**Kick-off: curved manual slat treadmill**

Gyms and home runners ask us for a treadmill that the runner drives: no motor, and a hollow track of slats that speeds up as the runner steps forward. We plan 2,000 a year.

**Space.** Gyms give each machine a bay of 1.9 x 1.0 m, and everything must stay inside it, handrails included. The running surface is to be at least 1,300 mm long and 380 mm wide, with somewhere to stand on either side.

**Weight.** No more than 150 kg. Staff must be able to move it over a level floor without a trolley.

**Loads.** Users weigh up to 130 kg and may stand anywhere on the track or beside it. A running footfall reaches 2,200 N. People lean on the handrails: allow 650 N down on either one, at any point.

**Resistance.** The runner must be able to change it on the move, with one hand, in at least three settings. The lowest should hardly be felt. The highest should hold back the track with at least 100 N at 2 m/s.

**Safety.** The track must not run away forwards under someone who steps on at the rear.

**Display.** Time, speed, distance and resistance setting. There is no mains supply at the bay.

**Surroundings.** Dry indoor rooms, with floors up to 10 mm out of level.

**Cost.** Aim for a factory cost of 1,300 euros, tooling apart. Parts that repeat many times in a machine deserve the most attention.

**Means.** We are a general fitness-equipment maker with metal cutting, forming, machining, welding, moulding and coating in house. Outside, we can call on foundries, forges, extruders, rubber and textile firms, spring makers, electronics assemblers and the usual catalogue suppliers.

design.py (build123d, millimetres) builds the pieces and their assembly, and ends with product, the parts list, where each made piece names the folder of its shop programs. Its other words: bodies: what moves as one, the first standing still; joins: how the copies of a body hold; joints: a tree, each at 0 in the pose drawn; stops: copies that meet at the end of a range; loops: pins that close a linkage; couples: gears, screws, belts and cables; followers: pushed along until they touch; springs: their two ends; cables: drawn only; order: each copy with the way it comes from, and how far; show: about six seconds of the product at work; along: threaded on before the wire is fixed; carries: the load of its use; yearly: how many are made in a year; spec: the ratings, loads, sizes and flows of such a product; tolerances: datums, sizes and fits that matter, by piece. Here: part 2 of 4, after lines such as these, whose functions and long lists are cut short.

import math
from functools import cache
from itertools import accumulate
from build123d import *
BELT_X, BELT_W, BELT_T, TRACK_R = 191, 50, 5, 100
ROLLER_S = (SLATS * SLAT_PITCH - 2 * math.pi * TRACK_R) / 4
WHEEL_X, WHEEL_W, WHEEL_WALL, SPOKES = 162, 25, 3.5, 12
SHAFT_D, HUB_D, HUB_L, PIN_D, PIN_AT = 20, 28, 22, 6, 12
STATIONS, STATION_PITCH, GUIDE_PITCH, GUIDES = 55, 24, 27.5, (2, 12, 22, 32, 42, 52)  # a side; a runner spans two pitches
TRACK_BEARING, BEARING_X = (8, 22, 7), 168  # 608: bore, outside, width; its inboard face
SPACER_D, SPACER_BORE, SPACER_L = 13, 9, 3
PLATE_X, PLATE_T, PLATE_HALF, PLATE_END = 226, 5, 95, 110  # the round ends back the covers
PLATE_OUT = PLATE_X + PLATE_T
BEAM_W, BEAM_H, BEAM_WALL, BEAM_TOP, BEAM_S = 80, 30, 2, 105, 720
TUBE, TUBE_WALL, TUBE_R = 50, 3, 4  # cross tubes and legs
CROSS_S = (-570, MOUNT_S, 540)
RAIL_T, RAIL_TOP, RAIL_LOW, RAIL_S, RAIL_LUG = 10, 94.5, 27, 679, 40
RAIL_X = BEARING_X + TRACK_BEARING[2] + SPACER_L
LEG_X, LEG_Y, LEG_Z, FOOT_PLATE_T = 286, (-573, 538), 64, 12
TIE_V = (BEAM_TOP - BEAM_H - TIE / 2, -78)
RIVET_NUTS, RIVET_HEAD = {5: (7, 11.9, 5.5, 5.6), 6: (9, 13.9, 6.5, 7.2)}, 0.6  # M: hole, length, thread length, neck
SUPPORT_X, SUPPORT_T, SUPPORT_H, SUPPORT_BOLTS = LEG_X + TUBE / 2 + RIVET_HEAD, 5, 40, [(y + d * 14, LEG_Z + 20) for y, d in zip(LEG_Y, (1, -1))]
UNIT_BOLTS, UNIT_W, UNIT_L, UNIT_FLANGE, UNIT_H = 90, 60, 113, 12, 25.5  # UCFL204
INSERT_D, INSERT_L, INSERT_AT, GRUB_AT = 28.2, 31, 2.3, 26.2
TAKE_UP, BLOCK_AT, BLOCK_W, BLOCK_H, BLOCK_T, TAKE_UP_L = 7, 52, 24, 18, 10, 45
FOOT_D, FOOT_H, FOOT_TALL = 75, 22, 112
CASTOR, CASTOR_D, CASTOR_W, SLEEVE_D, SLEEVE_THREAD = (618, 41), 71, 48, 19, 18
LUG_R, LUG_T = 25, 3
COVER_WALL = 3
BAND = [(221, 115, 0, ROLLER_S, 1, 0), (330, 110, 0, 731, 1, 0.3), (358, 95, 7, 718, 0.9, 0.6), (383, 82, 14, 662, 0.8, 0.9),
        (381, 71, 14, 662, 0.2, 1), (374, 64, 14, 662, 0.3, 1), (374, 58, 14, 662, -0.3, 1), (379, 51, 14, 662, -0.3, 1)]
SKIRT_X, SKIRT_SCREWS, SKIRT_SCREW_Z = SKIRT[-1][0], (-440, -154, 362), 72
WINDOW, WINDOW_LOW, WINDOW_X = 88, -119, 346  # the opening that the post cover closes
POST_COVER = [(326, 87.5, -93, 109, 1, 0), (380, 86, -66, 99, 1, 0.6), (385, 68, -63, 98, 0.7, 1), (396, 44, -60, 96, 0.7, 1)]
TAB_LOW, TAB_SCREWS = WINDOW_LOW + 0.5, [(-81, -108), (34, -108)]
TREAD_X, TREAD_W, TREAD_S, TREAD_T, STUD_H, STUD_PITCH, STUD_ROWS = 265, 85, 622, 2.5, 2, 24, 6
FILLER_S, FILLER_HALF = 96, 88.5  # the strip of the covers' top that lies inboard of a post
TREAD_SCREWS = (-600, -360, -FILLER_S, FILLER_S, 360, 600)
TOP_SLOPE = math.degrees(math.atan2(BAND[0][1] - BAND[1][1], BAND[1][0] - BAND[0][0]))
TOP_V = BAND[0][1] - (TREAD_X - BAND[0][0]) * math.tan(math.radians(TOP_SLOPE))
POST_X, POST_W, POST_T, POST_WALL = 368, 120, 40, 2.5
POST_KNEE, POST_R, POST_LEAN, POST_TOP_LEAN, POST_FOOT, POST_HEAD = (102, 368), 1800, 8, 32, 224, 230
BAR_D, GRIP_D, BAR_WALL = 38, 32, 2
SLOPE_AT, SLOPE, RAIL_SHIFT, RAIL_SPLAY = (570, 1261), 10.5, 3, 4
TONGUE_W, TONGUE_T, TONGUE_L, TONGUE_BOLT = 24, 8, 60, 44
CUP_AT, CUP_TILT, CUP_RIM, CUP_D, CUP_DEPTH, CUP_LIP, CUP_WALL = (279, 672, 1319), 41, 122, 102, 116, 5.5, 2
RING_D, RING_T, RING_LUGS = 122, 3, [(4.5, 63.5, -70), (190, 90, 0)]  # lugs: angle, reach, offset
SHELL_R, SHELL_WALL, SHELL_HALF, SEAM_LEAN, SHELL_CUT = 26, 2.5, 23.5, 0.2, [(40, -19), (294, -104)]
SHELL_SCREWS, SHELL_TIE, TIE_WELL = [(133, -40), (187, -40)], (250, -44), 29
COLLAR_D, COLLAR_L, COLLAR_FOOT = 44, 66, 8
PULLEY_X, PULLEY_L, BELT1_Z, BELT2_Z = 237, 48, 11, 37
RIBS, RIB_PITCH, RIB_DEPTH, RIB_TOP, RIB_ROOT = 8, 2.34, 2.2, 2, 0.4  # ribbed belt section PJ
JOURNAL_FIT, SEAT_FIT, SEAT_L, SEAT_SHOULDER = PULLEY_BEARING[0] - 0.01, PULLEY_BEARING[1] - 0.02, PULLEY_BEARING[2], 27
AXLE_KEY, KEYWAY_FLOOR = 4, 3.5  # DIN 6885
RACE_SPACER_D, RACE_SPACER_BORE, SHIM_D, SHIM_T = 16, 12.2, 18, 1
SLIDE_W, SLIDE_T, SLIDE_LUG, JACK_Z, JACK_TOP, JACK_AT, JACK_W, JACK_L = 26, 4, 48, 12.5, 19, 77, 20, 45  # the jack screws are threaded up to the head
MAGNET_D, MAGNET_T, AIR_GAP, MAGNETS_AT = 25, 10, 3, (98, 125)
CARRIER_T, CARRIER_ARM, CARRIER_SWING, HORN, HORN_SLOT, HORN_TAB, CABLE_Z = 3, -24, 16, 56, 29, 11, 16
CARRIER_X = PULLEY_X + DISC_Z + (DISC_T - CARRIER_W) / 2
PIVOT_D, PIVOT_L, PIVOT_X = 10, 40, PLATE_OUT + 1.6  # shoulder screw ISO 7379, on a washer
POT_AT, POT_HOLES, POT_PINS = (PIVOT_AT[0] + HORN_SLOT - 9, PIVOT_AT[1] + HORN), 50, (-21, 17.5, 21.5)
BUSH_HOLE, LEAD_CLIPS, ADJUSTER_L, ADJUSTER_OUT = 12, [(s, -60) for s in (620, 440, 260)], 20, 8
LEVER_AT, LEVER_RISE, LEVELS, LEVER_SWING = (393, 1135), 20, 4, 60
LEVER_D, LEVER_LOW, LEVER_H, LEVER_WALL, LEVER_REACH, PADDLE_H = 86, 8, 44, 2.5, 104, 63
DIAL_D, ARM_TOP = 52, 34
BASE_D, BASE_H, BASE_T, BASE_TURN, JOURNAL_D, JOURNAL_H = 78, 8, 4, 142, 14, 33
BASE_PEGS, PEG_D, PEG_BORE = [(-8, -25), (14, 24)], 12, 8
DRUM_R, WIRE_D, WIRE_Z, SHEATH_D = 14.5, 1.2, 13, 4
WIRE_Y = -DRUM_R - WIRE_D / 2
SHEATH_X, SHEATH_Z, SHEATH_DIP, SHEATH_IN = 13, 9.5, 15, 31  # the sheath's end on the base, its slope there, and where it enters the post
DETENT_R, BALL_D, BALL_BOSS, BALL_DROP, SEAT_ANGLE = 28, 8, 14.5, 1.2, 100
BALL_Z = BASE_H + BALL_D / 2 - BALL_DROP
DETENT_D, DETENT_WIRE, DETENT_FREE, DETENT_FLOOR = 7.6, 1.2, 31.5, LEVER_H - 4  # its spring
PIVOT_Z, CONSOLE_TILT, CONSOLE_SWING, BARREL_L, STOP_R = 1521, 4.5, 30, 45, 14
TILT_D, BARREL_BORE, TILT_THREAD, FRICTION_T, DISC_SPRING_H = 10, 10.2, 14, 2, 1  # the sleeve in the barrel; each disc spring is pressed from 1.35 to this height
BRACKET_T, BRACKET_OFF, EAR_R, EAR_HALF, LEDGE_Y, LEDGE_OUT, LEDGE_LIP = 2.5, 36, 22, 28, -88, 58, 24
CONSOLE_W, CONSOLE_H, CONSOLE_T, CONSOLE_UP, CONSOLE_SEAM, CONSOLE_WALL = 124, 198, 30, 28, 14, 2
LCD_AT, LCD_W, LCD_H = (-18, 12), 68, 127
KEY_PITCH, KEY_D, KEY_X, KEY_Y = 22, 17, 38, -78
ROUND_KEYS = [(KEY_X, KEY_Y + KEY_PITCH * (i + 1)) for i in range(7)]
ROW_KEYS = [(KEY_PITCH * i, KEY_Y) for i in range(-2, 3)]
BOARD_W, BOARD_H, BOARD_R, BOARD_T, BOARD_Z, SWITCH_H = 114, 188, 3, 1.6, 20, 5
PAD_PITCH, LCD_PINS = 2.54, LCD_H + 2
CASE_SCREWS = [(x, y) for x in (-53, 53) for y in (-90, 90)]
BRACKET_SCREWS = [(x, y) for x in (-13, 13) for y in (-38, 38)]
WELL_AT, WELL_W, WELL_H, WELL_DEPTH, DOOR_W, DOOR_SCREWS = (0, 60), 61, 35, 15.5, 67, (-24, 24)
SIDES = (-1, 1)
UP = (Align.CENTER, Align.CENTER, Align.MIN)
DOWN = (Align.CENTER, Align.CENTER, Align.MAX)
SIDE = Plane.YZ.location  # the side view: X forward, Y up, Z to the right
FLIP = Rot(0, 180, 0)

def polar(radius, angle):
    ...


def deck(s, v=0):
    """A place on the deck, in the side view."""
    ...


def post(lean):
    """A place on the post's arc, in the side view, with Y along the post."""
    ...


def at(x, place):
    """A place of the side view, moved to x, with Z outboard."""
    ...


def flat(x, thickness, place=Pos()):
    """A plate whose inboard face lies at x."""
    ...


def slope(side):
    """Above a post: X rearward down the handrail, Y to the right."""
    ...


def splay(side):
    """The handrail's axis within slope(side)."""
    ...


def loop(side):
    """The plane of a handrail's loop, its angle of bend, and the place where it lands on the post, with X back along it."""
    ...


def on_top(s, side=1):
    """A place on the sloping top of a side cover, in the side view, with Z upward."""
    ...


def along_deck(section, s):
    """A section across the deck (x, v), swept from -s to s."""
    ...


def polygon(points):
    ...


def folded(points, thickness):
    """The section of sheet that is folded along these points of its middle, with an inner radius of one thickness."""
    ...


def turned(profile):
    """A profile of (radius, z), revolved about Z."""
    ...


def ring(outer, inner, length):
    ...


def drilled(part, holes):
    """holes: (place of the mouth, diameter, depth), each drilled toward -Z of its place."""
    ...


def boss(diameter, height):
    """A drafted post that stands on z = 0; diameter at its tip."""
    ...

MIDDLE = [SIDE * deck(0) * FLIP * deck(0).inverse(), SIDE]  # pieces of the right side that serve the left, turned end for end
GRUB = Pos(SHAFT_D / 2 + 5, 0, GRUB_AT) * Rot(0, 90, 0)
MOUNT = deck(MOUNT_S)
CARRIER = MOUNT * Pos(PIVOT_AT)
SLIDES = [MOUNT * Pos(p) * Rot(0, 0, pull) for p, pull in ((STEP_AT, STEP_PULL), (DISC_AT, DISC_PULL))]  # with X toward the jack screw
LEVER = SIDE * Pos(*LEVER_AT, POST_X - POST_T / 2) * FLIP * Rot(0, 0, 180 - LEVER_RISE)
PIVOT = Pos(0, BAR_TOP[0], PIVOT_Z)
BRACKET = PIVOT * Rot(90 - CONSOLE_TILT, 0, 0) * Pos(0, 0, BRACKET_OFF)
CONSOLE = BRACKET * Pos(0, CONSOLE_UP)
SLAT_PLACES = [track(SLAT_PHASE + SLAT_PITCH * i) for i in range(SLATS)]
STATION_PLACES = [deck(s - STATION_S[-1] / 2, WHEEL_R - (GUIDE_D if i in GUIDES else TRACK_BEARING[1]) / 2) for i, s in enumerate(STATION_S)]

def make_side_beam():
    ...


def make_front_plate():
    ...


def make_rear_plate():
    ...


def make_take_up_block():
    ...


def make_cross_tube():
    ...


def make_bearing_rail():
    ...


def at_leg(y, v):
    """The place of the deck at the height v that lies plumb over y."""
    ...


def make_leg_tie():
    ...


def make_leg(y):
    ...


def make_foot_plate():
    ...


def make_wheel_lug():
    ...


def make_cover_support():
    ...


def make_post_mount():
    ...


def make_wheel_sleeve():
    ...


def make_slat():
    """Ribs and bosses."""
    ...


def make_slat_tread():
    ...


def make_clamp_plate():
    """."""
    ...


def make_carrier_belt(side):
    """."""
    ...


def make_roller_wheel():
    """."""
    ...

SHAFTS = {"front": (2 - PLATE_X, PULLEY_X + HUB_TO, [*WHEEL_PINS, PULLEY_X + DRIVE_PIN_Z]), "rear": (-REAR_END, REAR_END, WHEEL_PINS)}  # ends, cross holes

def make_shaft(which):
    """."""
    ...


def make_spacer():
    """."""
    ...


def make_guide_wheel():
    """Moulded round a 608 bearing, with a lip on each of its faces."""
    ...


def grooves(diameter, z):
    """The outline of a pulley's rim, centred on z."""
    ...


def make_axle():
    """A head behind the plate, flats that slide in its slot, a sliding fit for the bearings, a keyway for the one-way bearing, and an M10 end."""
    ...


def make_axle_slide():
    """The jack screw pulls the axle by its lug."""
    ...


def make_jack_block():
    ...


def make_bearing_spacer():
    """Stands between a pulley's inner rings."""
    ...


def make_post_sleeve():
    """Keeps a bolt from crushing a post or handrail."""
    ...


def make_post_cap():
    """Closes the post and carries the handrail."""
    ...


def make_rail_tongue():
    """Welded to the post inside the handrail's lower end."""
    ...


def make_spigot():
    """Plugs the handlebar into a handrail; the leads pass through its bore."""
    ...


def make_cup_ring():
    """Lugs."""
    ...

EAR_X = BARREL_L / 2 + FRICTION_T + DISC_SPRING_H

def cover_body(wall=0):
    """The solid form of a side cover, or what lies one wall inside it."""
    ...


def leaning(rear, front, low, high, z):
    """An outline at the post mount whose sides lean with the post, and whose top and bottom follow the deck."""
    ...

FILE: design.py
def cover_window(front=True):
    """In the front cover it runs through the top, so that the cover comes off past the post."""
    with BuildPart() as window:
        extrude(MOUNT * leaning(-WINDOW - 1, WINDOW, WINDOW_LOW, 0, SKIRT_X - 6), 90, dir=(0, 0, 1))
        extrude(MOUNT * leaning(-WINDOW - 1, WINDOW, -50, 130, WINDOW_X), 62, dir=(0, 0, 1))
        if front:
            extrude(MOUNT * leaning(-WINDOW - 10, WINDOW, 80, 130, WINDOW_X), WINDOW_X - BAND[0][0], dir=(0, 0, -1), taper=0.6)
    return window.part

def cover_notches():
    """Ways out for the transport wheel with the front foot, and for the rear foot."""
    inner = BAND[0][0]
    with BuildPart() as notches:
        for (y, z), length, height, x in (((570, 55), 104, 86, LEG_X + TUBE / 2 + LUG_T + 1.5), ((LEG_Y[0], 38), 18, 24, LEG_X + 10)):
            with BuildSketch(Plane.XY.offset(inner)):
                with Locations((y, z)):
                    Rectangle(length, height)
            extrude(amount=x - inner, taper=0.6)
    return notches.part


def cover_holes(front, side=1):
    return [(on_top(s, side) * Pos(0, 0, 1), 5, 5) for s in TREAD_SCREWS if (s > 0) == front and s != FILLER_S]


def screw_boss(length):
    """Reaches from the skirt to the cover support."""
    return FLIP * boss(10.5, length)


def cover_share(front, past=0):
    """What lies in front of the seam, or behind it."""
    reach = (-WINDOW - past, 1000) if front else (-1000, past - WINDOW - 0.5)
    return Solid.extrude(MOUNT * leaning(*reach, -300, 300, 0), (0, 0, 500))


@cache
def cover_moulding(front):
    reach, screws = SKIRT_X - SUPPORT_X - SUPPORT_T, [(y, SKIRT_SCREW_Z, SKIRT_X) for y in SKIRT_SCREWS]
    with BuildPart() as cover:
        add(cover_body())
        add(cover_body(COVER_WALL), mode=Mode.SUBTRACT)
        with Locations(screws):
            add(screw_boss(reach))
            Hole(2.8, reach)
        add([cover_window(front), cover_notches()], mode=Mode.SUBTRACT)
        add(cover_share(front), mode=Mode.INTERSECT)
    return cover.part


def make_side_cover(front, side=1):
    return drilled(cover_moulding(front) if side > 0 else cover_moulding(front).mirror(Plane.XY), cover_holes(front, side))


def post_cover_body(wall=0):
    rows = [leaning(-q + wall * dr, q - wall * dr, low + wall * dr, high - wall * dr, x - wall * dx) for x, q, low, high, dr, dx in POST_COVER]
    return Solid.make_loft([row.outer_wire() for row in rows], ruled=True)


def post_cover_openings():
    """Toward the side covers' top, and round the post."""
    with BuildPart() as openings:
        extrude(leaning(-100, 100, 0, 130, WINDOW_X + 0.5), 40, dir=(0, 0, -1))
        with BuildSketch(Plane(MOUNT.inverse() * post(POST_LEAN) * Pos(0, -120, POST_X) * Rot(-90, 0, 0))):
            SlotOverall(POST_W + 2, POST_T + 2)
            Rectangle(POST_W + 2, POST_T, align=(Align.CENTER, Align.MIN))
        extrude(amount=100)
    return openings.part


@cache
def make_post_cover(side=1):
    if side < 0:
        return make_post_cover().mirror(Plane.XY)
    x, q, low = POST_COVER[0][:3]
    with BuildPart() as cover:
        add(post_cover_body())
        add([post_cover_body(COVER_WALL), post_cover_openings()], mode=Mode.SUBTRACT)
        extrude(leaning(-q, q, TAB_LOW, low + COVER_WALL, x), COVER_WALL, dir=(0, 0, -1))
        with Locations([(*p, x) for p in TAB_SCREWS]):
            add(screw_boss(x - SUPPORT_X - SUPPORT_T))
            Hole(2.8, 20)
    return cover.part


TREAD = deck(0, TOP_V) * Pos(0, 0, TREAD_X) * Rot(-90, 0, 0)  # the tread's own place: Z up, Y inboard


def tread_holes():
    return [(TREAD.inverse() * on_top(s) * Pos(0, 0, TREAD_T + 1), 5, 5) for s in TREAD_SCREWS]


def tread_slab(low, high, width):
    section = Pos(TREAD_X, TOP_V) * Rot(0, 0, -TOP_SLOPE) * polygon([(-width / 2, low), (width / 2, low), (width / 2, high), (-width / 2, high)])
    return TREAD.inverse() * along_deck(section, TREAD_S + 50)


def tread_moulding():
    rows = [(i - (STUD_ROWS - 1) / 2) * STUD_PITCH / 2 for i in range(STUD_ROWS)]
    spots = [((k + i % 2 / 2 - 0.25) * STUD_PITCH, y) for i, y in enumerate(rows) for k in range(-25, 26)]
    spots = [(s, y) for s, y in spots if all(math.hypot(s - screw, y) > 12 for screw in TREAD_SCREWS)]
    with BuildPart() as stud:
        with BuildSketch(Plane.XY.offset(TREAD_T - 0.5)):
            Rectangle(13, 13, 45)
        extrude(amount=STUD_H + 0.5, taper=20)
    with BuildPart() as tread:
        add(tread_slab(0, TREAD_T, TREAD_W + 4))
        with BuildSketch():
            RectangleRounded(2 * TREAD_S, TREAD_W, 15)
        extrude(amount=100, both=True, mode=Mode.INTERSECT)
        add([TREAD.inverse() * on_top(s) * Pos(0, y) * stud.part for s, y in spots])
    return tread.part


def make_side_tread():
    """A piece of its own, as its diamond studs would lock in the cover's mould."""
    return drilled(tread_moulding(), tread_holes())


def filler_line(wall=0):
    """The covers' top across the deck (x, v), as far as the post cover."""
    (x0, v0), (x1, v1), (x2, v2) = [(x - wall * dx, half + v - wall * dr) for x, half, v, _, dr, dx in BAND[:3]]
    return [(x0, v0), (x1, v1), (WINDOW_X, v1 + (v2 - v1) * (WINDOW_X - x1) / (x2 - x1))]


FILLER_HOLES = [(Pos(0, 0, 1), 5.5, 5)]


def filler_moulding():
    return TREAD.inverse() * along_deck(polygon(filler_line(COVER_WALL) + filler_line()[::-1]), FILLER_HALF)


def make_cover_filler():
    """Joins the front and the rear cover inboard of the post, under the tread."""
    return drilled(filler_moulding(), FILLER_HOLES)


def make_cushion():
    """A rubber pad that carries the cover and its tread on the beam."""
    edges = (PLATE_OUT + 5, PLATE_OUT + BEAM_W - 5)
    under = [(x, TOP_V - COVER_WALL - (x - TREAD_X) * math.tan(math.radians(TOP_SLOPE))) for x in edges]
    strip = along_deck(polygon([(x, BEAM_TOP) for x in edges] + under[::-1]), BEAM_S - 3)
    return drilled(strip, [(on_top(s), 5, 12) for s in TREAD_SCREWS])


# ---------------------------------------------------------------- small covers and cups
def rail_offset(u):
    return RAIL_SHIFT + u * math.tan(math.radians(RAIL_SPLAY))


def shell_section(u, radius, full, draft, wall):
    """An arch over the handrail that runs down both sides of the post; full: 1 at the post, near 0 at the tip of the nose."""
    y, r = rail_offset(u), radius - wall
    edge = lambda side, z: (y + SEAM_LEAN * z) * (1 - full) + side * (SHELL_HALF * full + 3.5 * (1 - full) - wall)
    outline = [(y + 0.85 * r, -0.53 * r), (edge(1, -35), -35 + wall / 2), (edge(1, -120), -120), (edge(-1, -120), -120), (edge(-1, -35), -35),
               (min(edge(-1, -16), y - r + 4), -16 - wall / 2), (y - r, 0), (y, r)]
    *legs, crown = [(u + draft * (v - y - SEAM_LEAN * z * (1 - full)), v, z) for v, z in outline]
    return Wire([Edge.make_three_point_arc(legs[-1], crown, legs[0]), *Wire.make_polygon(legs, close=False).edges()])


@cache
def shell_body(inner, wall=0):
    """Both ends lean away from the seam, for the draft of that half."""
    draft = -0.02 if inner else 0.02
    front = [(wall, 23.5, 1, draft), (10, SHELL_R, 1, 0), (258, SHELL_R, 1, 0)]
    nose = [front[-1], (274, SHELL_R - 0.3, 0.86, 0), (286 - wall / 2, SHELL_R - 1, 0.55, 0), (293 - wall, 23.5, 0.1, -draft)]
    return Solid.make_loft([shell_section(*row, wall) for row in front], ruled=True).fuse(Solid.make_loft([shell_section(*row, wall) for row in nose]))

def shell_half_space(inner):
    """All that lies on one side of the seam."""
    far = -100 if inner else 100
    section = polygon([(-20, rail_offset(-20) + y, z) for y, z in ((0, 60), (0, 0), (-150 * SEAM_LEAN, -150), (far, -150), (far, 60))])
    return Solid.extrude(section, (350, rail_offset(330) - rail_offset(-20), 0))


def rail_room():
    return Solid.make_cylinder(BAR_D / 2 + 0.4, 350, Plane(splay(1) * Pos(-25, 0) * Rot(0, 90, 0)))


def shell_openings():
    """Below the slanted lower edge, and round the tube."""
    (u0, w0), (u1, w1) = SHELL_CUT
    with BuildPart() as openings:
        with BuildSketch(Plane.XZ):
            add(polygon([(-10, -130), (310, -130), (310, w1), (u1, w1), (u0, w0), (-10, w0)]))
        extrude(amount=70, both=True)
        add(rail_room())
    return openings.part

def lever_relief():
    return slope(1).inverse() * LEVER * Solid.make_cone(BASE_D / 2 + 1, BASE_D / 2 + 1.2, 8, Plane.XY.offset(-1))


@cache
def rail_cover(inner, lever):
    with BuildPart() as cover:
        add(shell_body(inner))
        add([shell_body(inner, SHELL_WALL), shell_openings()], mode=Mode.SUBTRACT)
        add(shell_half_space(inner), mode=Mode.INTERSECT)
        face = Pos(0, -SHELL_HALF if inner else SHELL_HALF) * Rot(90 if inner else -90, 0, 0)
        with Locations([Pos(u, 0, w) * face for u, w in SHELL_SCREWS]):
            add(FLIP * boss(10, SHELL_HALF - POST_T / 2 - RIVET_HEAD))
            Hole(2.75, 5)
        with Locations(Pos(SHELL_TIE[0], 0, SHELL_TIE[1]) * face):  # a screw ties the halves together behind the post
            add(Pos(0, 0, -1) * FLIP * boss(9.5 if inner else 6.5, 30.5 if inner else 14.5))
            with Locations((0, 0, 0 if inner else -SHELL_WALL)):
                if inner:
                    Hole(1.7, 32)
                    Cone(3.1, 3.4, TIE_WELL, align=DOWN, mode=Mode.SUBTRACT)
                else:
                    Cylinder(1.15, 13, align=DOWN, mode=Mode.SUBTRACT)
        if inner and lever:
            add(lever_relief(), mode=Mode.SUBTRACT)
    return cover.part


def make_rail_cover(inner, side=1):
    return rail_cover(inner, True) if side > 0 else rail_cover(inner, False).mirror(Plane.XZ)


def collar_body(wall=0):
    """The lower rail cap along Z: a sleeve with a hood over the screw."""
    with BuildPart() as body:
        Cone(COLLAR_D / 2 + 0.6 - wall, COLLAR_D / 2 - 0.2 - wall, COLLAR_L, align=UP)
        with BuildSketch():
            with Locations((COLLAR_D / 2 - 2, 0)):
                RectangleRounded(24 - 2 * wall, 25 - 2 * wall, 6 - wall)
        extrude(amount=COLLAR_L - 5 - wall, taper=1.5)
    return body.part


def collar_mouth():
    """Where the post lies."""
    with BuildPart() as mouth:
        Cylinder(POST_T / 2 + 2, 100, rotation=(0, 90, 0))
        Box(100, 100, 2 * COLLAR_FOOT)
    return mouth.part


def collar_well():
    """The screw's head sits in here, on the tube."""
    return Pos(0, 0, TONGUE_BOLT) * Rot(0, 90, 0) * turned([(0, 16), (7.2, 16), (8, 60), (0, 60)])


def make_rail_cap():
    hollow = collar_body(2.2) - Cone(COLLAR_D / 2 - 0.1, COLLAR_D / 2 + 0.5, COLLAR_L, align=UP)
    with BuildPart() as cap:
        add(collar_body())
        Cone(BAR_D / 2 + 0.9, BAR_D / 2 + 0.2, COLLAR_L, align=UP, mode=Mode.SUBTRACT)
        for room in (hollow, collar_mouth(), collar_well()):
            add(room, mode=Mode.SUBTRACT)
    return cap.part


def make_bottle_cup():
    r, rim, w, under = CUP_D / 2, CUP_RIM / 2, CUP_WALL, -CUP_LIP - RING_T
    with BuildPart() as bottle_cup:
        with BuildSketch(Plane.XZ) as section:
            add(polygon([(0, -CUP_DEPTH), (r - 4, -CUP_DEPTH), (r - 1.5, -29), (r - 0.3, -26), (r, -CUP_LIP), (r + 1, -CUP_LIP), (r + 1.05, -w),
                         (rim - w - 0.1, -w), (rim - w, -CUP_LIP), (rim, -CUP_LIP), (rim - 0.2, 0),
                         (r - w + 0.1, 0), (r - w - 0.3, -25), (r - w - 1.5, -28), (r - w - 4, w - CUP_DEPTH), (0, w - CUP_DEPTH)]))
            levels = section.vertices().filter_by(lambda v: v.X > 1).group_by(Axis.Y)
            fillet(levels[0], 5)
            fillet(levels[1], 5 - w)
            fillet(levels[-1], 2)
        revolve(axis=Axis.Z)
        with BuildSketch(*[Plane.XZ.rotated((0, 0, side * 90 - 10)) for side in SIDES]):  # two beads, ramped both ways, click under the ring
            add(polygon([(r - 1, under - 6), (r + 0.6, under - 2), (r + 0.6, under - 1.2), (r - 1, under + 2)]))
        revolve(axis=Axis.Z, revolution_arc=20)
    return bottle_cup.part


# ---------------------------------------------------------------- brake lever, with Z away from the post
DETENTS = [180 - LEVER_SWING * i / (LEVELS - 1) for i in range(LEVELS)]
DETENT = Pos(polar(DETENT_R, DETENTS[0]))
DETENT_SEAT = BALL_Z + math.sqrt((BALL_D / 2) ** 2 - (DETENT_D / 2 - DETENT_WIRE) ** 2)


def lever_body(wall=0):
    r = LEVER_D / 2 - wall
    with BuildPart() as body:
        with BuildSketch(Plane.XY.offset(LEVER_LOW)):
            Circle(r)
        extrude(amount=LEVER_H - LEVER_LOW - wall, taper=2)
        fillet(body.edges().group_by(Axis.Z)[-1], 7 - wall)
        with BuildPart() as arm:
            with BuildSketch(Plane.XY.offset(LEVER_LOW)):
                Trapezoid(32 - 2 * wall, LEVER_REACH, 86.8, rotation=-90, align=(Align.CENTER, Align.MIN))
            extrude(amount=ARM_TOP - LEVER_LOW - wall, taper=2)
            fillet(arm.edges().group_by(Axis.Z)[-1].sort_by(SortBy.LENGTH)[-2:], 6 - wall)
        with BuildPart() as paddle:
            for z, length, width in ((LEVER_LOW, 38, 25), (LEVER_LOW + 32, 34, 22), (PADDLE_H - wall, 25, 17)):
                with BuildSketch(Plane.XY.offset(z)):
                    with Locations((LEVER_REACH, 0)):
                        SlotOverall(length - 2 * wall, width - 2 * wall)
            loft()
            fillet(paddle.edges().group_by(Axis.Z)[-1], 5.5 - wall)
    return body.part


def dial_seat():
    """The recess for the dial cover, the well of the pivot screw and the bearing bore."""
    return turned([(0, LEVER_H), (DIAL_D / 2 + 0.3, LEVER_H), (DIAL_D / 2 + 0.2, LEVER_H - 1.5), (11, LEVER_H - 1.5), (10.9, JOURNAL_H - 0.3), (0, JOURNAL_H - 0.3)])


def make_brake_lever():
    """Inside."""
    under, well, low, inside = LEVER_H - 1, JOURNAL_H - 0.3 - LEVER_WALL, BASE_H + 0.5, Rot(0, 0, BASE_TURN)
    with BuildPart() as lever:
        with BuildSketch(Plane(inside).offset(under)):  # a web ties the ball's boss to drum and wall
            with Locations((-DRUM_R + 1, 0)):
                Rectangle(LEVER_D / 2, 2.4, align=(Align.MAX, Align.CENTER))
        extrude(amount=BASE_H + 6 - under, taper=0.6)
        add(lever_body(LEVER_WALL / 2), mode=Mode.INTERSECT)
        add(lever_body() - lever_body(LEVER_WALL))
        with BuildSketch(Plane.XY.offset(ARM_TOP - 1)):  # a ridge runs along the arm
            SlotCenterPoint((LEVER_REACH * 0.62, 0), (LEVER_D / 2, 0), 7)
        extrude(amount=2, taper=20)
        add(turned([(0, under), (DIAL_D / 2 + 2.5, under), (DIAL_D / 2 + 1.5, under - 3), (DRUM_R + 0.3, under - 3), (DRUM_R, low), (DRUM_R - 1.8, low),
                    (DRUM_R - 2.1, well), (10, well), (9.7, BASE_H + 0.2), (0, BASE_H + 0.2)]))
        with Locations(inside * DETENT * Pos(0, 0, under) * FLIP):  # holds the ball and its spring
            add(boss(BALL_BOSS, under - low))
            with Locations((0, 0, under - DETENT_FLOOR)):
                Cone(BALL_D / 2 - 0.05, BALL_D / 2 + 0.22, DETENT_FLOOR - low, align=UP, mode=Mode.SUBTRACT)
        with Locations(inside * Rot(0, 0, -105) * Pos(DRUM_R, 0, BASE_H)):  # the wire's nipple hooks in behind this slit
            Box(6, WIRE_D + 0.3, WIRE_Z + 1 - BASE_H, align=UP, mode=Mode.SUBTRACT)
        add(dial_seat(), mode=Mode.SUBTRACT)
        Cone(JOURNAL_D / 2 + 0.48, JOURNAL_D / 2 + 0.15, JOURNAL_H, align=UP, mode=Mode.SUBTRACT)
    return lever.part


def sheath_hood(wall=0):
    """The room in which the cable's sheath ends and dips toward the post, or the hood over it."""
    with BuildPart() as hood:
        with BuildSketch(Plane.XY.offset(BASE_H - BASE_T)):
            with Locations((SHEATH_X - wall, WIRE_Y)):
                Rectangle(SHEATH_IN - SHEATH_X - 1 + wall, SHEATH_D + 0.6 + 2 * wall, align=(Align.MIN, Align.CENTER))
        extrude(amount=8 + wall, taper=1)
        split(bisect_by=Plane(Pos(SHEATH_X + 1.5, 0, SHEATH_Z + 2.5) * Rot(0, 25, 0)).offset(wall), keep=Keep.BOTTOM)
    return hood.part


def base_holes():
    """For the wire."""
    return [(Pos(SHEATH_X, WIRE_Y, SHEATH_Z) * Rot(0, SHEATH_DIP - 90, 0) * Pos(0, 0, 2.5), 1.6, 3)]


def base_moulding():
    seat = math.radians(SEAT_ANGLE / 2)
    mouth = (BALL_D / 2 / math.sin(seat) - BALL_Z + BASE_H) * math.tan(seat)
    r, roof, past = BASE_D / 2, BASE_H - BASE_T, 2 * math.degrees(math.asin((BALL_BOSS / 2 + 1.61) / 2 / DETENT_R))
    with BuildPart() as base:
        add(turned([(3.2, roof), (3.3, RIVET_HEAD), (5.3, RIVET_HEAD), (5.3, 0), (7, 0), (7.1, roof), (r - 2.6, roof), (r - 2.4, 0), (r, 0), (r - 0.2, BASE_H),
                    (JOURNAL_D / 2 + 0.23, BASE_H), (JOURNAL_D / 2, JOURNAL_H), (3.45, JOURNAL_H)]))
        with Locations([Pos(*p, roof) * FLIP for p in BASE_PEGS]):
            add(boss(PEG_D, roof + 3))
            Cone(PEG_BORE / 2, PEG_BORE / 2 + 0.1, roof + 3, align=UP, mode=Mode.SUBTRACT)
        with BuildSketch(Plane.XY.offset(BASE_H)):  # the stops
            for start in (DETENTS[0] + past, DETENTS[-1] - past - 20):
                SlotArc(Edge.make_circle(DETENT_R, start_angle=start, end_angle=start + 20), 3)
        extrude(amount=5, taper=0.7)
        with Locations([Pos(polar(DETENT_R, a)) * Pos(0, 0, BASE_H) for a in DETENTS]):  # the seats of the ball
            Cone(mouth - 1.6 * math.tan(seat), mouth, 1.6, align=DOWN, mode=Mode.SUBTRACT)
        add(sheath_hood(2))
        add(sheath_hood(), mode=Mode.SUBTRACT)
    return base.part


def make_lever_base():
    """."""
    return drilled(base_moulding(), base_holes())


def make_detent_spring():
    """."""
    return ring(DETENT_D, DETENT_D - 2 * DETENT_WIRE, DETENT_FLOOR - DETENT_SEAT)


def make_dial_cover():
    with BuildPart() as dial:
        add(turned([(0, 0), (DIAL_D / 2, 0), (DIAL_D / 2, 2), (DIAL_D / 2 - 1, 2.6), (DIAL_D / 2 - 4, 2.6), (DIAL_D / 2 - 5, 2), (0, 2)]))
        with Locations([Rot(0, 0, 120 + LEVER_SWING * i / (LEVELS - 1)) * Pos(15, 0, 2) for i in range(LEVELS)]):  # a tick for each level
            Box(8, 2, 1, mode=Mode.SUBTRACT)
    return dial.part


# ---------------------------------------------------------------- console, with Z toward the runner
STOP_PIN = 170  # where the stop pin stands on the barrel, in the side view


def make_console_bracket():
    t, half = BRACKET_T, CONSOLE_W / 2 - 2
    neck = EAR_X - t
    with BuildPart() as bracket:
        with BuildSketch(Plane.YZ):  # back plate, phone ledge and lip
            add(folded([(48, -t / 2), (LEDGE_Y, -t / 2), (LEDGE_Y, LEDGE_OUT), (LEDGE_Y + LEDGE_LIP, LEDGE_OUT + 4)], t))
        extrude(amount=half, both=True)
        with BuildSketch(Plane.XY.offset(-t)):
            add(polygon([(neck, 48), (neck, -EAR_HALF - 8), (half, -EAR_HALF - 22), (half, 48)]))
            mirror(about=Plane.YZ)
            with Locations((0, -18)):
                RectangleRounded(20, 20, 4)
            with Locations(BRACKET_SCREWS):
                Circle(2.25)
        extrude(amount=t, mode=Mode.SUBTRACT)
        with BuildSketch(Plane(Pos(0, LEDGE_Y, LEDGE_OUT) * Rot(math.degrees(math.atan2(4, LEDGE_LIP)), 0, 0))):
            add(polygon([(half, 6), (half, 30), (half - 24, 30)]))
            mirror(about=Plane.YZ)
        extrude(amount=t, both=True, mode=Mode.SUBTRACT)
        with BuildSketch(Plane.XZ):
            add(folded([(-EAR_X - t / 2, -3 * t), (-EAR_X - t / 2, -t / 2), (EAR_X + t / 2, -t / 2), (EAR_X + t / 2, -3 * t)], t))
            Rectangle(2 * neck, 20, mode=Mode.SUBTRACT)
        extrude(amount=EAR_HALF, both=True)
        with BuildSketch(Plane.YZ.offset(EAR_X), Plane.YZ.offset(-EAR_X - t)):  # the ears
            with Locations((0, -BRACKET_OFF)):
                Circle(EAR_R)
            with Locations((0, -3.5 * t)):
                Rectangle(2 * EAR_HALF, t)
            make_hull()
            with Locations((0, -BRACKET_OFF)):
                Circle(3.2, mode=Mode.SUBTRACT)
        extrude(amount=t)
        with BuildSketch(Plane(BRACKET.inverse() * PIVOT * SIDE).offset(EAR_X)):  # limits the tilt
            SlotArc(Edge.make_circle(STOP_R, start_angle=STOP_PIN + 0.8, end_angle=STOP_PIN + CONSOLE_SWING - 0.8), 4.4)
        extrude(amount=t, mode=Mode.SUBTRACT)
    return bracket.part


def case_body(front, wall=0):
    """One half of the console's case, from the seam."""
    with BuildPart() as body:
        with BuildSketch(Plane.XY.offset(CONSOLE_SEAM)):
            RectangleRounded(CONSOLE_W - 2 * wall, CONSOLE_H - 2 * wall, 8 - wall)
        extrude(amount=CONSOLE_T - CONSOLE_SEAM - wall if front else wall - CONSOLE_SEAM, taper=1)
        fillet(body.edges().group_by(Axis.Z)[-1 if front else 0], (3 if front else 6) - wall)
    return body.part


def key_outlines(play):
    with BuildSketch() as keys:
        with Locations(ROUND_KEYS):
            Circle(KEY_D / 2 + play)
        with Locations(ROW_KEYS[::2]):
            SlotOverall(14 + 2 * play, 6 + 2 * play)
        for spot, turn in ((ROW_KEYS[1], -90), (ROW_KEYS[3], 90)):
            with Locations(spot):
                RegularPolygon(6 + 2 * play, 3, rotation=turn)
    return keys.sketch


FACE_UNDER, BOARD_TOP = CONSOLE_T - CONSOLE_WALL, BOARD_Z + BOARD_T


def make_console_front():
    with BuildPart() as shell:
        add(case_body(True))
        add(case_body(True, CONSOLE_WALL), mode=Mode.SUBTRACT)
        with Locations([Pos(*p, FACE_UNDER) * FLIP for p in CASE_SCREWS]):
            add(boss(6, FACE_UNDER - BOARD_TOP))
        with Locations([(*p, BOARD_TOP) for p in CASE_SCREWS]):
            Cylinder(1.15, 6.8, align=UP, mode=Mode.SUBTRACT)
        with BuildSketch(Plane.XY.offset(FACE_UNDER)):
            add(key_outlines(0.3))
            with Locations(LCD_AT):
                RectangleRounded(LCD_W, LCD_H, 2)
        extrude(amount=CONSOLE_WALL, mode=Mode.SUBTRACT)
    return shell.part


def battery_well(wall=0):
    with BuildPart() as well:
        with BuildSketch():
            with Locations(WELL_AT):
                RectangleRounded(WELL_W + 2 * wall, WELL_H + 2 * wall, 1 + wall)
        extrude(amount=WELL_DEPTH + wall, taper=1)
    return well.part


LEAD_OUT, RELIEF_HOLE, RELIEF_FLATS, RELIEF_PANEL = (0, -18 - CONSOLE_UP), 8, 7.3, 1.6
DOOR_SPOTS = [(WELL_AT[0], WELL_AT[1] + y) for y in DOOR_SCREWS]


def make_console_back():
    """."""
    w = CONSOLE_WALL
    with BuildPart() as shell:
        add(case_body(False))
        add(case_body(False, w), mode=Mode.SUBTRACT)
        add(battery_well(w))
        with BuildSketch(Plane.XY.offset(w)):  # ribs carry the board under the keys
            with Locations((KEY_X, 10)):
                Rectangle(1.5, 140)
            with Locations((0, KEY_Y)):
                Rectangle(88, 1.5)
        extrude(amount=BOARD_Z - w, taper=0.6)
        blind = [(x, y - CONSOLE_UP) for x, y in BRACKET_SCREWS] + DOOR_SPOTS
        with Locations([(*p, w / 2) for p in blind]):
            add(boss(6.5, 11))
        with Locations([(*p, w) for p in CASE_SCREWS]):
            add(boss(9, BOARD_Z - w))
        with Locations([Pos(p) * FLIP for p in CASE_SCREWS]):
            Hole(1.6, BOARD_Z)
            Cone(3, 3.2, BOARD_Z - w, align=DOWN, mode=Mode.SUBTRACT)
        for spots, d in ((blind[:4], 2.8), (DOOR_SPOTS, 2.3)):
            with Locations(spots):
                Cylinder(d / 2, 12, align=UP, mode=Mode.SUBTRACT)
        add(battery_well(), mode=Mode.SUBTRACT)
        with Locations((WELL_AT[0] - 24, WELL_AT[1], WELL_DEPTH)):
            Cylinder(4, w, align=UP, mode=Mode.SUBTRACT)
        with Locations(LEAD_OUT):  # the strain relief's hole, in a thinned wall
            Cylinder(6, w - RELIEF_PANEL, align=UP, mode=Mode.SUBTRACT)
        with BuildSketch():
            with Locations(LEAD_OUT):
                Circle(RELIEF_HOLE / 2)
                Rectangle(RELIEF_HOLE, RELIEF_FLATS, mode=Mode.INTERSECT)
        extrude(amount=w, mode=Mode.SUBTRACT)
    return shell.part


def make_battery_door():
    """."""
    with BuildPart() as door:
        with BuildSketch():
            RectangleRounded(DOOR_W, DOOR_SCREWS[1] * 2 + 10, 5)
            with Locations([(0, y) for y in DOOR_SCREWS]):
                Circle(1.6, mode=Mode.SUBTRACT)
        extrude(amount=-CONSOLE_WALL)
    return door.part


def keypad_outline(inset=0):
    with BuildSketch() as outline:
        with Locations((KEY_X, KEY_Y + 3.5 * KEY_PITCH + 0.5)):
            RectangleRounded(24 - 2 * inset, 7 * KEY_PITCH + 17 - 2 * inset, 4 - inset)
        with Locations((0, KEY_Y)):
            RectangleRounded(4 * KEY_PITCH + 21 - 2 * inset, 16 - 2 * inset, 4 - inset)
    return outline.sketch


def make_keypad():
    """Keys on a thin web; its rim stands on the board, and a nub under each key meets a switch."""
    with BuildPart() as keypad:
        with BuildSketch(Plane.XY.offset(BOARD_TOP)):
            add(keypad_outline())
        extrude(amount=FACE_UNDER - BOARD_TOP)
        with BuildSketch(Plane.XY.offset(BOARD_TOP)):
            add(keypad_outline(1.5))
        extrude(amount=FACE_UNDER - BOARD_TOP - 1, mode=Mode.SUBTRACT)
        with BuildSketch(Plane.XY.offset(FACE_UNDER)):
            add(key_outlines(0))
        extrude(amount=CONSOLE_WALL + 1.2)
        with Locations([(*p, FACE_UNDER) for p in ROUND_KEYS + ROW_KEYS]):
            Cylinder(2, FACE_UNDER - BOARD_TOP - SWITCH_H - 0.3, align=DOWN)
    return keypad.part


def make_console_board():
    """."""
    with BuildPart() as board:
        with BuildSketch():
            RectangleRounded(BOARD_W, BOARD_H, BOARD_R)
            with Locations(CASE_SCREWS):
                Circle(1.6, mode=Mode.SUBTRACT)
        extrude(amount=BOARD_T)
    return board.part


# ---------------------------------------------------------------- bought parts
HEXAGON = {6: 10, 8: 13, 10: 16, 12: 18}


def make_button_screw(d, length):
    """ISO 7380."""
    r, h = 0.875 * d, 0.55 * d
    with BuildPart() as screw:
        with BuildSketch(Plane.XZ):
            with BuildLine():
                Polyline((0.35 * d, h), (0, h), (0, -length), (d / 2, -length), (d / 2, 0), (r, 0), (r, 0.15 * h))
                RadiusArc((0.35 * d, h), (r, 0.15 * h), d)
            make_face()
        revolve(axis=Axis.Z)
        with BuildSketch(Plane.XY.offset(h)):
            RegularPolygon(0.31 * d, 6, major_radius=False)
        extrude(amount=-0.6 * h, mode=Mode.SUBTRACT)
    return screw.part


def make_pan_screw(d, length):
    """ISO 7045, and tapping screws."""
    r, h = 0.95 * d, 0.82 * d
    return turned([(0, -length), (d / 2, -length), (d / 2, 0), (r, 0), (r, 0.55 * h), (0.62 * d, h), (0.35 * d, h), (0, 0.4 * h)])


def make_grub_screw():
    return turned([(0, -5), (2, -5), (3, -4), (3, 0), (1.6, 0), (1.6, -2), (0, -2)])


def make_hex_bolt(d, length):
    with BuildPart() as bolt:
        with BuildSketch():
            RegularPolygon(HEXAGON[d] / 2, 6, major_radius=False)
        extrude(amount=0.66 * d)
        Cylinder(d / 2, length, align=DOWN)
    return bolt.part


def make_nut(d, height):
    """Lock nuts are drawn as plain hexagons of their whole height."""
    with BuildPart() as nut:
        with BuildSketch():
            RegularPolygon(HEXAGON[d] / 2, 6, major_radius=False)
            Circle(d / 2, mode=Mode.SUBTRACT)
        extrude(amount=height)
    return nut.part


def make_disc(d, height):
    return Solid.make_cylinder(d / 2, height)


def make_socket_screw(d, length, head, height):
    """ISO 4762."""
    with BuildPart() as screw:
        Cylinder(head / 2, height, align=UP)
        Cylinder(d / 2, length, align=DOWN)
        with BuildSketch(Plane.XY.offset(height)):
            RegularPolygon(2.5, 6, major_radius=False)
        extrude(amount=-0.55 * height, mode=Mode.SUBTRACT)
    return screw.part


def make_shoulder_screw():
    """ISO 7379, with the end of its shoulder on z = 0."""
    return Pos(0, 0, PIVOT_L) * make_socket_screw(PIVOT_D, PIVOT_L, 16, 7) + turned([(0, 0), (3.1, 0), (3.1, -2.8), (4, -2.8), (4, -13), (0, -13)])


def make_cup_bolt():
    """ISO 8678 M10 x 35."""
    with BuildPart() as bolt:
        add(turned([(0, -35), (5, -35), (5, 0), (11, 0), (11, 1), (7, 3.8), (0, 4.8)]))
        Box(10, 10, 4, align=DOWN)
    return bolt.part


def make_disc_spring():
    """DIN 2093 B20, as fitted."""
    return turned([(10, 0), (10, 0.8), (5.1, DISC_SPRING_H), (5.1, DISC_SPRING_H - 0.8)])


def make_foot():
    r = FOOT_D / 2
    return turned([(0, 0), (r - 4, 0), (r - 3, 7), (r, 8), (r, FOOT_H - 5), (r - 4, FOOT_H - 2), (10, FOOT_H - 2), (10, FOOT_H + 3), (6, FOOT_H + 3), (6, FOOT_TALL), (0, FOOT_TALL)])


def make_transport_wheel():
    with BuildPart() as wheel:
        Cylinder(CASTOR_D / 2, CASTOR_W)
        fillet(wheel.edges().filter_by(GeomType.CIRCLE), 4)
        Hole(SLEEVE_D / 2 + 0.1)
    return wheel.part

def make_bearing_housing():
    """UCFL204, with its outer ring."""
    with BuildPart() as housing:
        with BuildSketch():
            Circle(UNIT_W / 2)
            with GridLocations(0, UNIT_BOLTS, 1, 2):
                Circle((UNIT_L - UNIT_BOLTS) / 2)
            make_hull()
            with GridLocations(0, UNIT_BOLTS, 1, 2):
                Circle(6, mode=Mode.SUBTRACT)
        extrude(amount=UNIT_FLANGE)
        Cylinder(UNIT_W / 2 - 2, UNIT_H, align=UP)
        Hole(INSERT_D / 2 + 0.05)
    return housing.part

def make_bearing_insert():
    return drilled(ring(INSERT_D, SHAFT_D, INSERT_L), [(GRUB, 6, 8)])


def make_ribbed_belt(big, small, distance):
    """Section PJ8, round a large pulley at the origin and a small one on X."""
    turn = math.degrees(math.acos((big - small) / 2 / distance))
    a, b, c, d = polar(big / 2, turn), polar(big / 2, -turn), polar(small / 2, -turn) + (distance, 0), polar(small / 2, turn) + (distance, 0)
    half = RIBS * RIB_PITCH / 2
    ribs = [(r - big / 2 if r == big / 2 else 0.05 - RIB_DEPTH, z) for r, z in grooves(big, 0)]
    with BuildPart() as belt:
        with BuildLine() as path:
            ThreePointArc(a, (-big / 2, 0), b)
            Line(b, c)
            ThreePointArc(c, (distance + small / 2, 0), d)
            Line(d, a)
        with BuildSketch(Plane(Pos(a) * Rot(0, 0, turn) * Plane.XZ.location)):
            add(polygon([(1.5, -half), (0, -half), *ribs, (0, half), (1.5, half)]))
        sweep(path=path.wire())
    return belt.part


def belt_between(big, small, z):
    way = small.position - big.position
    return SIDE * Pos(big.position) * Pos(0, 0, PULLEY_X + z) * Rot(0, 0, math.degrees(math.atan2(way.Y, way.X))), way.length


def make_ferrule():
    return turned([(1, 2), (4.5, 2), (4.5, 0), (3, 0), (3, -6), (1, -6)])


def make_adjuster():
    return turned([(1, -ADJUSTER_L), (3, -ADJUSTER_L), (3, 0), (4.5, 0), (4.5, 10), (2.2, 10), (2.2, 2), (1, 2)])


def make_cable_bush(grip):
    r = BUSH_HOLE / 2
    return turned([(4, 1.5), (8, 1.5), (8, 0), (r, 0), (r, -grip), (r + 0.75, -grip), (r - 0.25, -grip - 3), (4, -grip - 3)])


def make_cable_clip():
    with BuildPart() as clip:
        Box(14, 14, 1.5, align=UP)
        with Locations((0, 0, 4.5)):
            Cylinder(4, 8, rotation=(0, 90, 0))
            Cylinder(2.8, 8, rotation=(0, 90, 0), mode=Mode.SUBTRACT)
    return clip.part


def make_strain_relief():
    r, under = RELIEF_HOLE / 2, RELIEF_PANEL + 0.1
    with BuildPart() as bushing:
        add(turned([(1.9, 0), (r - 0.1, 0), (r - 0.1, -under), (r + 0.5, -under), (r - 0.9, -7.2), (1.9, -7.2)]))
        Box(20, RELIEF_FLATS - 0.2, 20, mode=Mode.INTERSECT)
        add(ring(11, 3.8, 4.8))
        Box(20, RELIEF_FLATS + 2.4, 20, mode=Mode.INTERSECT)
    return bushing.part


def make_rivet_nut(d):
    """Drawn without the fold that setting raises behind the wall."""
    hole, length, threaded, neck = RIVET_NUTS[d]
    return turned([(neck / 2, RIVET_HEAD), (hole / 2 + 0.45, RIVET_HEAD), (hole / 2 + 0.45, 0), (hole / 2, 0), (hole / 2, -length), (d / 2, -length),
                   (d / 2, threaded - length), (neck / 2, threaded - length)])


def make_race(outer, inner, keyed=False):
    """One ring of a 6201 or CSK12P bearing."""
    with BuildPart() as race:
        add(ring(outer, inner, SEAT_L))
        chamfer(race.edges().filter_by(GeomType.CIRCLE), 0.6)
        if keyed:
            Box(KEYWAY_FLOOR + AXLE_KEY + 0.3, AXLE_KEY + 0.04, SEAT_L, align=(Align.MAX, Align.CENTER, Align.MIN), mode=Mode.SUBTRACT)
    return race.part


def make_potentiometer_body():
    with BuildPart() as body:
        Box(POT_HOLES + 8, 9, 1, align=DOWN)
        Box(POT_HOLES - 4, 9, 7, align=DOWN)
        with Locations((0, 0, -1)):
            Box(39, 7, 4.4, align=DOWN, mode=Mode.SUBTRACT)
        Box(35, 1.8, 4, mode=Mode.SUBTRACT)
        with GridLocations(POT_HOLES, 0, 2, 1):
            Hole(1.5, 2)
        with Locations([(u, 0, -7) for u in POT_PINS]):
            Box(0.8, 0.4, 3.5, align=DOWN)
    return body.part


def make_potentiometer_slider():
    with BuildPart() as slider:
        with Locations((0, 0, -3.5)):
            Box(8, 6.8, 2.4, align=UP)
            Box(4, 1.2, 18.5, align=UP)
    return slider.part


def make_display():
    with BuildPart() as display:
        Box(LCD_W + 6, LCD_H + 6, 3, align=DOWN)
        with GridLocations(0, LCD_PINS, 1, 2):  # its rows of pins
            Box(20, 2.5, FACE_UNDER - BOARD_TOP, align=DOWN)
    return display.part


CELL_D, CELL_L, CELL_PITCH = 14.3, 50.3, 15.4  # AA


def make_cell():
    return turned([(0, 0), (CELL_D / 2, 0), (CELL_D / 2, CELL_L - 1.2), (2.55, CELL_L - 1.2), (2.55, CELL_L), (0, CELL_L)])


def make_cell_holder():
    with BuildPart() as holder:
        Box(WELL_W - 3, WELL_H - 2, 14, align=DOWN)
        with Locations([(0, side * CELL_PITCH / 2, -0.7) for side in SIDES]):
            Box(CELL_L, CELL_D + 0.6, 14, align=DOWN, mode=Mode.SUBTRACT)
    return holder.part


# ---------------------------------------------------------------- assembly
if __name__ == "__main__":
    rollers = (deck(-ROLLER_S), deck(ROLLER_S))
    step_axle, disc_axle = axles = [slide * Rot(0, 0, 90) for slide in SLIDES]
    jacks = [at(PLATE_OUT, slide * Pos(JACK_AT, 0)) * Rot(0, -90, 0) * Rot(180, 0, 0) for slide in SLIDES]
    pin = Rot(0, 90, 0) * Pos(0, 0, -15)
    rear_bolts, front_bolts = ([(side, roller * Pos(0, d * UNIT_BOLTS / 2)) for side in SIDES for d in SIDES] for roller in rollers)
    block = [at(side * PLATE_OUT, rollers[0] * Pos(BLOCK_AT, 0)) * Rot(0, -90, 0) * Rot(90 + 90 * side, 0, 0) for side in SIDES]
    housings = [at(side * PLATE_OUT, rollers[0]) * Rot(0, 0, 90 - 90 * side) for side in SIDES]  # outboard at the rear, where they are adjusted
    housings += [at(side * PLATE_X, rollers[1]) * FLIP * Rot(0, 0, 90 + 90 * side) for side in SIDES]
    inserts = [place * Pos(0, 0, INSERT_AT) for place in housings]
    nut_seats = [at(side * (PLATE_OUT + UNIT_FLANGE), p) for side, p in rear_bolts] + [at(side * (PLATE_X - UNIT_FLANGE), p) * FLIP for side, p in front_bolts]
    stations = [(side, p) for side in SIDES for p in STATION_PLACES]
    belt1, span1 = belt_between(rollers[1], step_axle, BELT1_Z)
    belt2, span2 = belt_between(step_axle, disc_axle, BELT2_Z)
    spring = at(CARRIER_X + CABLE_Z, CARRIER * Pos(HORN_TAB, HORN)) * Rot(0, -90, 0)
    lands = [loop(side)[2] for side in SIDES]
    shell_bolts = [slope(side) * Pos(u, 0, w) * Rot(-90 * d, 0, 0) for side in SIDES for d in SIDES for u, w in SHELL_SCREWS]
    well = CONSOLE * Pos(*WELL_AT, WELL_DEPTH)

    beam, front_plate, rear_plate, cross_tube, rail = make_side_beam(), make_front_plate(), make_rear_plate(), make_cross_tube(), make_bearing_rail()
    rear_leg, front_leg, foot_plate, lug, support = make_leg(LEG_Y[0]), make_leg(LEG_Y[1]), make_foot_plate(), make_wheel_lug(), make_cover_support()
    mount, take_up, foot, castor, sleeve = make_post_mount(), make_take_up_block(), make_foot(), make_transport_wheel(), make_wheel_sleeve()
    slat, slat_tread, clamp, wheel, guide = make_slat(), make_slat_tread(), make_clamp_plate(), make_roller_wheel(), make_guide_wheel()
    spacer, post_sleeve, axle, tread, cushion = make_spacer(), make_post_sleeve(), make_axle(), make_side_tread(), make_cushion()
    post_cap, tongue, spigot, cup_ring, bottle_cup, rail_cap = make_post_cap(), make_rail_tongue(), make_spigot(), make_cup_ring(), make_bottle_cup(), make_rail_cap()
    housing, insert, spring_pin = make_bearing_housing(), make_bearing_insert(), ring(PIN_D, 3.6, 30)
    bearing, inner_ring, outer_ring = ring(TRACK_BEARING[1], TRACK_BEARING[0], TRACK_BEARING[2]), make_race(18.4, 12), make_race(32, 18.5)
    grub, magnet, cup_bolt, cable_clip, cell = make_grub_screw(), make_disc(MAGNET_D, MAGNET_T), make_cup_bolt(), make_cable_clip(), make_cell()
    tie, filler, axle_slide, jack_block, race_spacer = make_leg_tie(), make_cover_filler(), make_axle_slide(), make_jack_block(), make_bearing_spacer()
    jack_screw, shim, small_washer, disc_spring = make_socket_screw(6, JACK_L, 10, 6), ring(SHIM_D, 12.1, SHIM_T), ring(18, 10.5, 1.6), make_disc_spring()
    rivet5, rivet6 = make_rivet_nut(5), make_rivet_nut(6)
    m8x16, m8x20, m8x50 = (make_button_screw(8, length) for length in (16, 20, 50))
    m5x16, m6x10, m6x12, m6x20, m10x16, m10x35 = (make_button_screw(*size) for size in ((5, 16), (6, 10), (6, 12), (6, 20), (10, 16), (10, 35)))
    m3x8, st29, st35, st42 = (make_pan_screw(*size) for size in ((3, 8), (2.9, 9.5), (3.5, 13), (4.2, 19)))
    thin8, thin12, nut8, lock10 = (make_nut(*size) for size in ((8, 4), (12, 6), (8, 6.8), (10, 11.4)))
    washer10, nylon, take_up_screw = ring(20, 10.5, 2), ring(20, 10.5, FRICTION_T), make_hex_bolt(8, TAKE_UP_L)

    assembly = Compound(children=[
        *[at(0, deck(s)) * cross_tube for s in CROSS_S],  # Cross tube
        *[flat(side * RAIL_X, RAIL_T) * rail for side in SIDES],  # Bearing rail
        *[flat(side * PLATE_X, PLATE_T) * front_plate for side in SIDES],  # Front plate
        *[flat(side * PLATE_X, PLATE_T) * rear_plate for side in SIDES],  # Rear plate
        *[place * take_up for place in block],  # Take-up block
        *[place * beam for place in MIDDLE],  # Side beam
        *[at(side * PLATE_OUT, at_leg(y, v)) * tie for side in SIDES for y in LEG_Y for v in TIE_V],  # Leg tie
        *[Pos(side * LEG_X, LEG_Y[0], LEG_Z) * rear_leg for side in SIDES],  # Rear leg
        *[Pos(side * LEG_X, LEG_Y[1], LEG_Z) * front_leg for side in SIDES],  # Front leg
        *[Pos(side * LEG_X, y, LEG_Z - FOOT_PLATE_T) * foot_plate for side in SIDES for y in LEG_Y],  # Foot plate
        *[flat(side * LEG_X + d * TUBE / 2, LUG_T, Pos(CASTOR)) * Pos(0, 0, (d - side) * LUG_T / 2) * lug for side in SIDES for d in SIDES],  # Wheel lug
        *[flat(side * SUPPORT_X, SUPPORT_T) * support for side in SIDES],  # Cover support
        *[at(side * (SUPPORT_X + SUPPORT_T), Pos(p)) * m6x20 for side in SIDES for p in SUPPORT_BOLTS],  # Support screw
        *[at(side * (LEG_X + TUBE / 2), Pos(p)) * rivet6 for side in SIDES for p in SUPPORT_BOLTS],  # Leg rivet nut
        *[at(side * PLATE_OUT, MOUNT) * mount for side in SIDES],  # Post mount
        *[Pos(side * LEG_X, y) * foot for side in SIDES for y in LEG_Y],  # Foot
        *[Pos(side * LEG_X, y, LEG_Z - FOOT_PLATE_T) * FLIP * thin12 for side in SIDES for y in LEG_Y],  # Foot nut
        *[at(side * LEG_X, Pos(CASTOR)) * castor for side in SIDES],  # Transport wheel
        *[at(side * (LEG_X - TUBE / 2), Pos(CASTOR)) * sleeve for side in SIDES],  # Wheel sleeve
        *[Pos(side * LEG_X, *CASTOR) * at(d * (TUBE / 2 + LUG_T), Pos()) * m10x16 for side in SIDES for d in SIDES],  # Wheel screw
        *[at(side * (RAIL_X - SPACER_L), p) * spacer for side, p in stations],  # Spacer
        *[at(side * BEARING_X, p) * bearing for side, p in stations],  # Track bearing
        *[at(side * BEARING_X, STATION_PLACES[i]) * guide for side in SIDES for i in GUIDES],  # Guide wheel
        *[at(side * BEARING_X, p) * FLIP * m8x20 for side, p in stations],  # Bearing bolt
        at(0, rollers[0]) * make_shaft("rear"),  # Rear shaft-1
        at(0, rollers[1]) * make_shaft("front"),  # Front shaft-1
        *[at(side * WHEEL_X, roller) * wheel for roller in rollers for side in SIDES],  # Roller wheel
        *[at(x, roller) * pin * spring_pin for roller, which in zip(rollers, ("rear", "front")) for x in SHAFTS[which][2]],  # Spring pin
        *[place * housing for place in housings],  # Bearing housing
        *[place * insert for place in inserts],  # Bearing insert
        *[place * GRUB * grub for place in inserts],  # Grub screw
        *[place * washer10 for place in nut_seats[:4] + [at(side * PLATE_OUT, p) for side, p in front_bolts]],  # Housing washer
        *[at(side * PLATE_X, p) * FLIP * cup_bolt for side, p in rear_bolts],  # Take-up bolt
        *[at(side * (PLATE_OUT + 2), p) * m10x35 for side, p in front_bolts],  # Housing bolt
        *[place * Pos(0, 0, 2 * (k < 4)) * lock10 for k, place in enumerate(nut_seats)],  # Housing nut
        *[place * Pos(BLOCK_H / 2, 0, UNIT_W / 2 - BLOCK_AT + TAKE_UP_L) * take_up_screw for place in block],  # Take-up screw
        *[place * Pos(BLOCK_H / 2, 0, BLOCK_T) * thin8 for place in block],  # Take-up nut
        SIDE * Pos(0, 0, -BELT_X) * make_carrier_belt(-1),  # Left carrier belt-1
        SIDE * Pos(0, 0, BELT_X) * make_carrier_belt(1),  # Right carrier belt-1
        *[SIDE * p * Pos(0, 0, BELT_T / 2) * slat for p in SLAT_PLACES],  # Slat
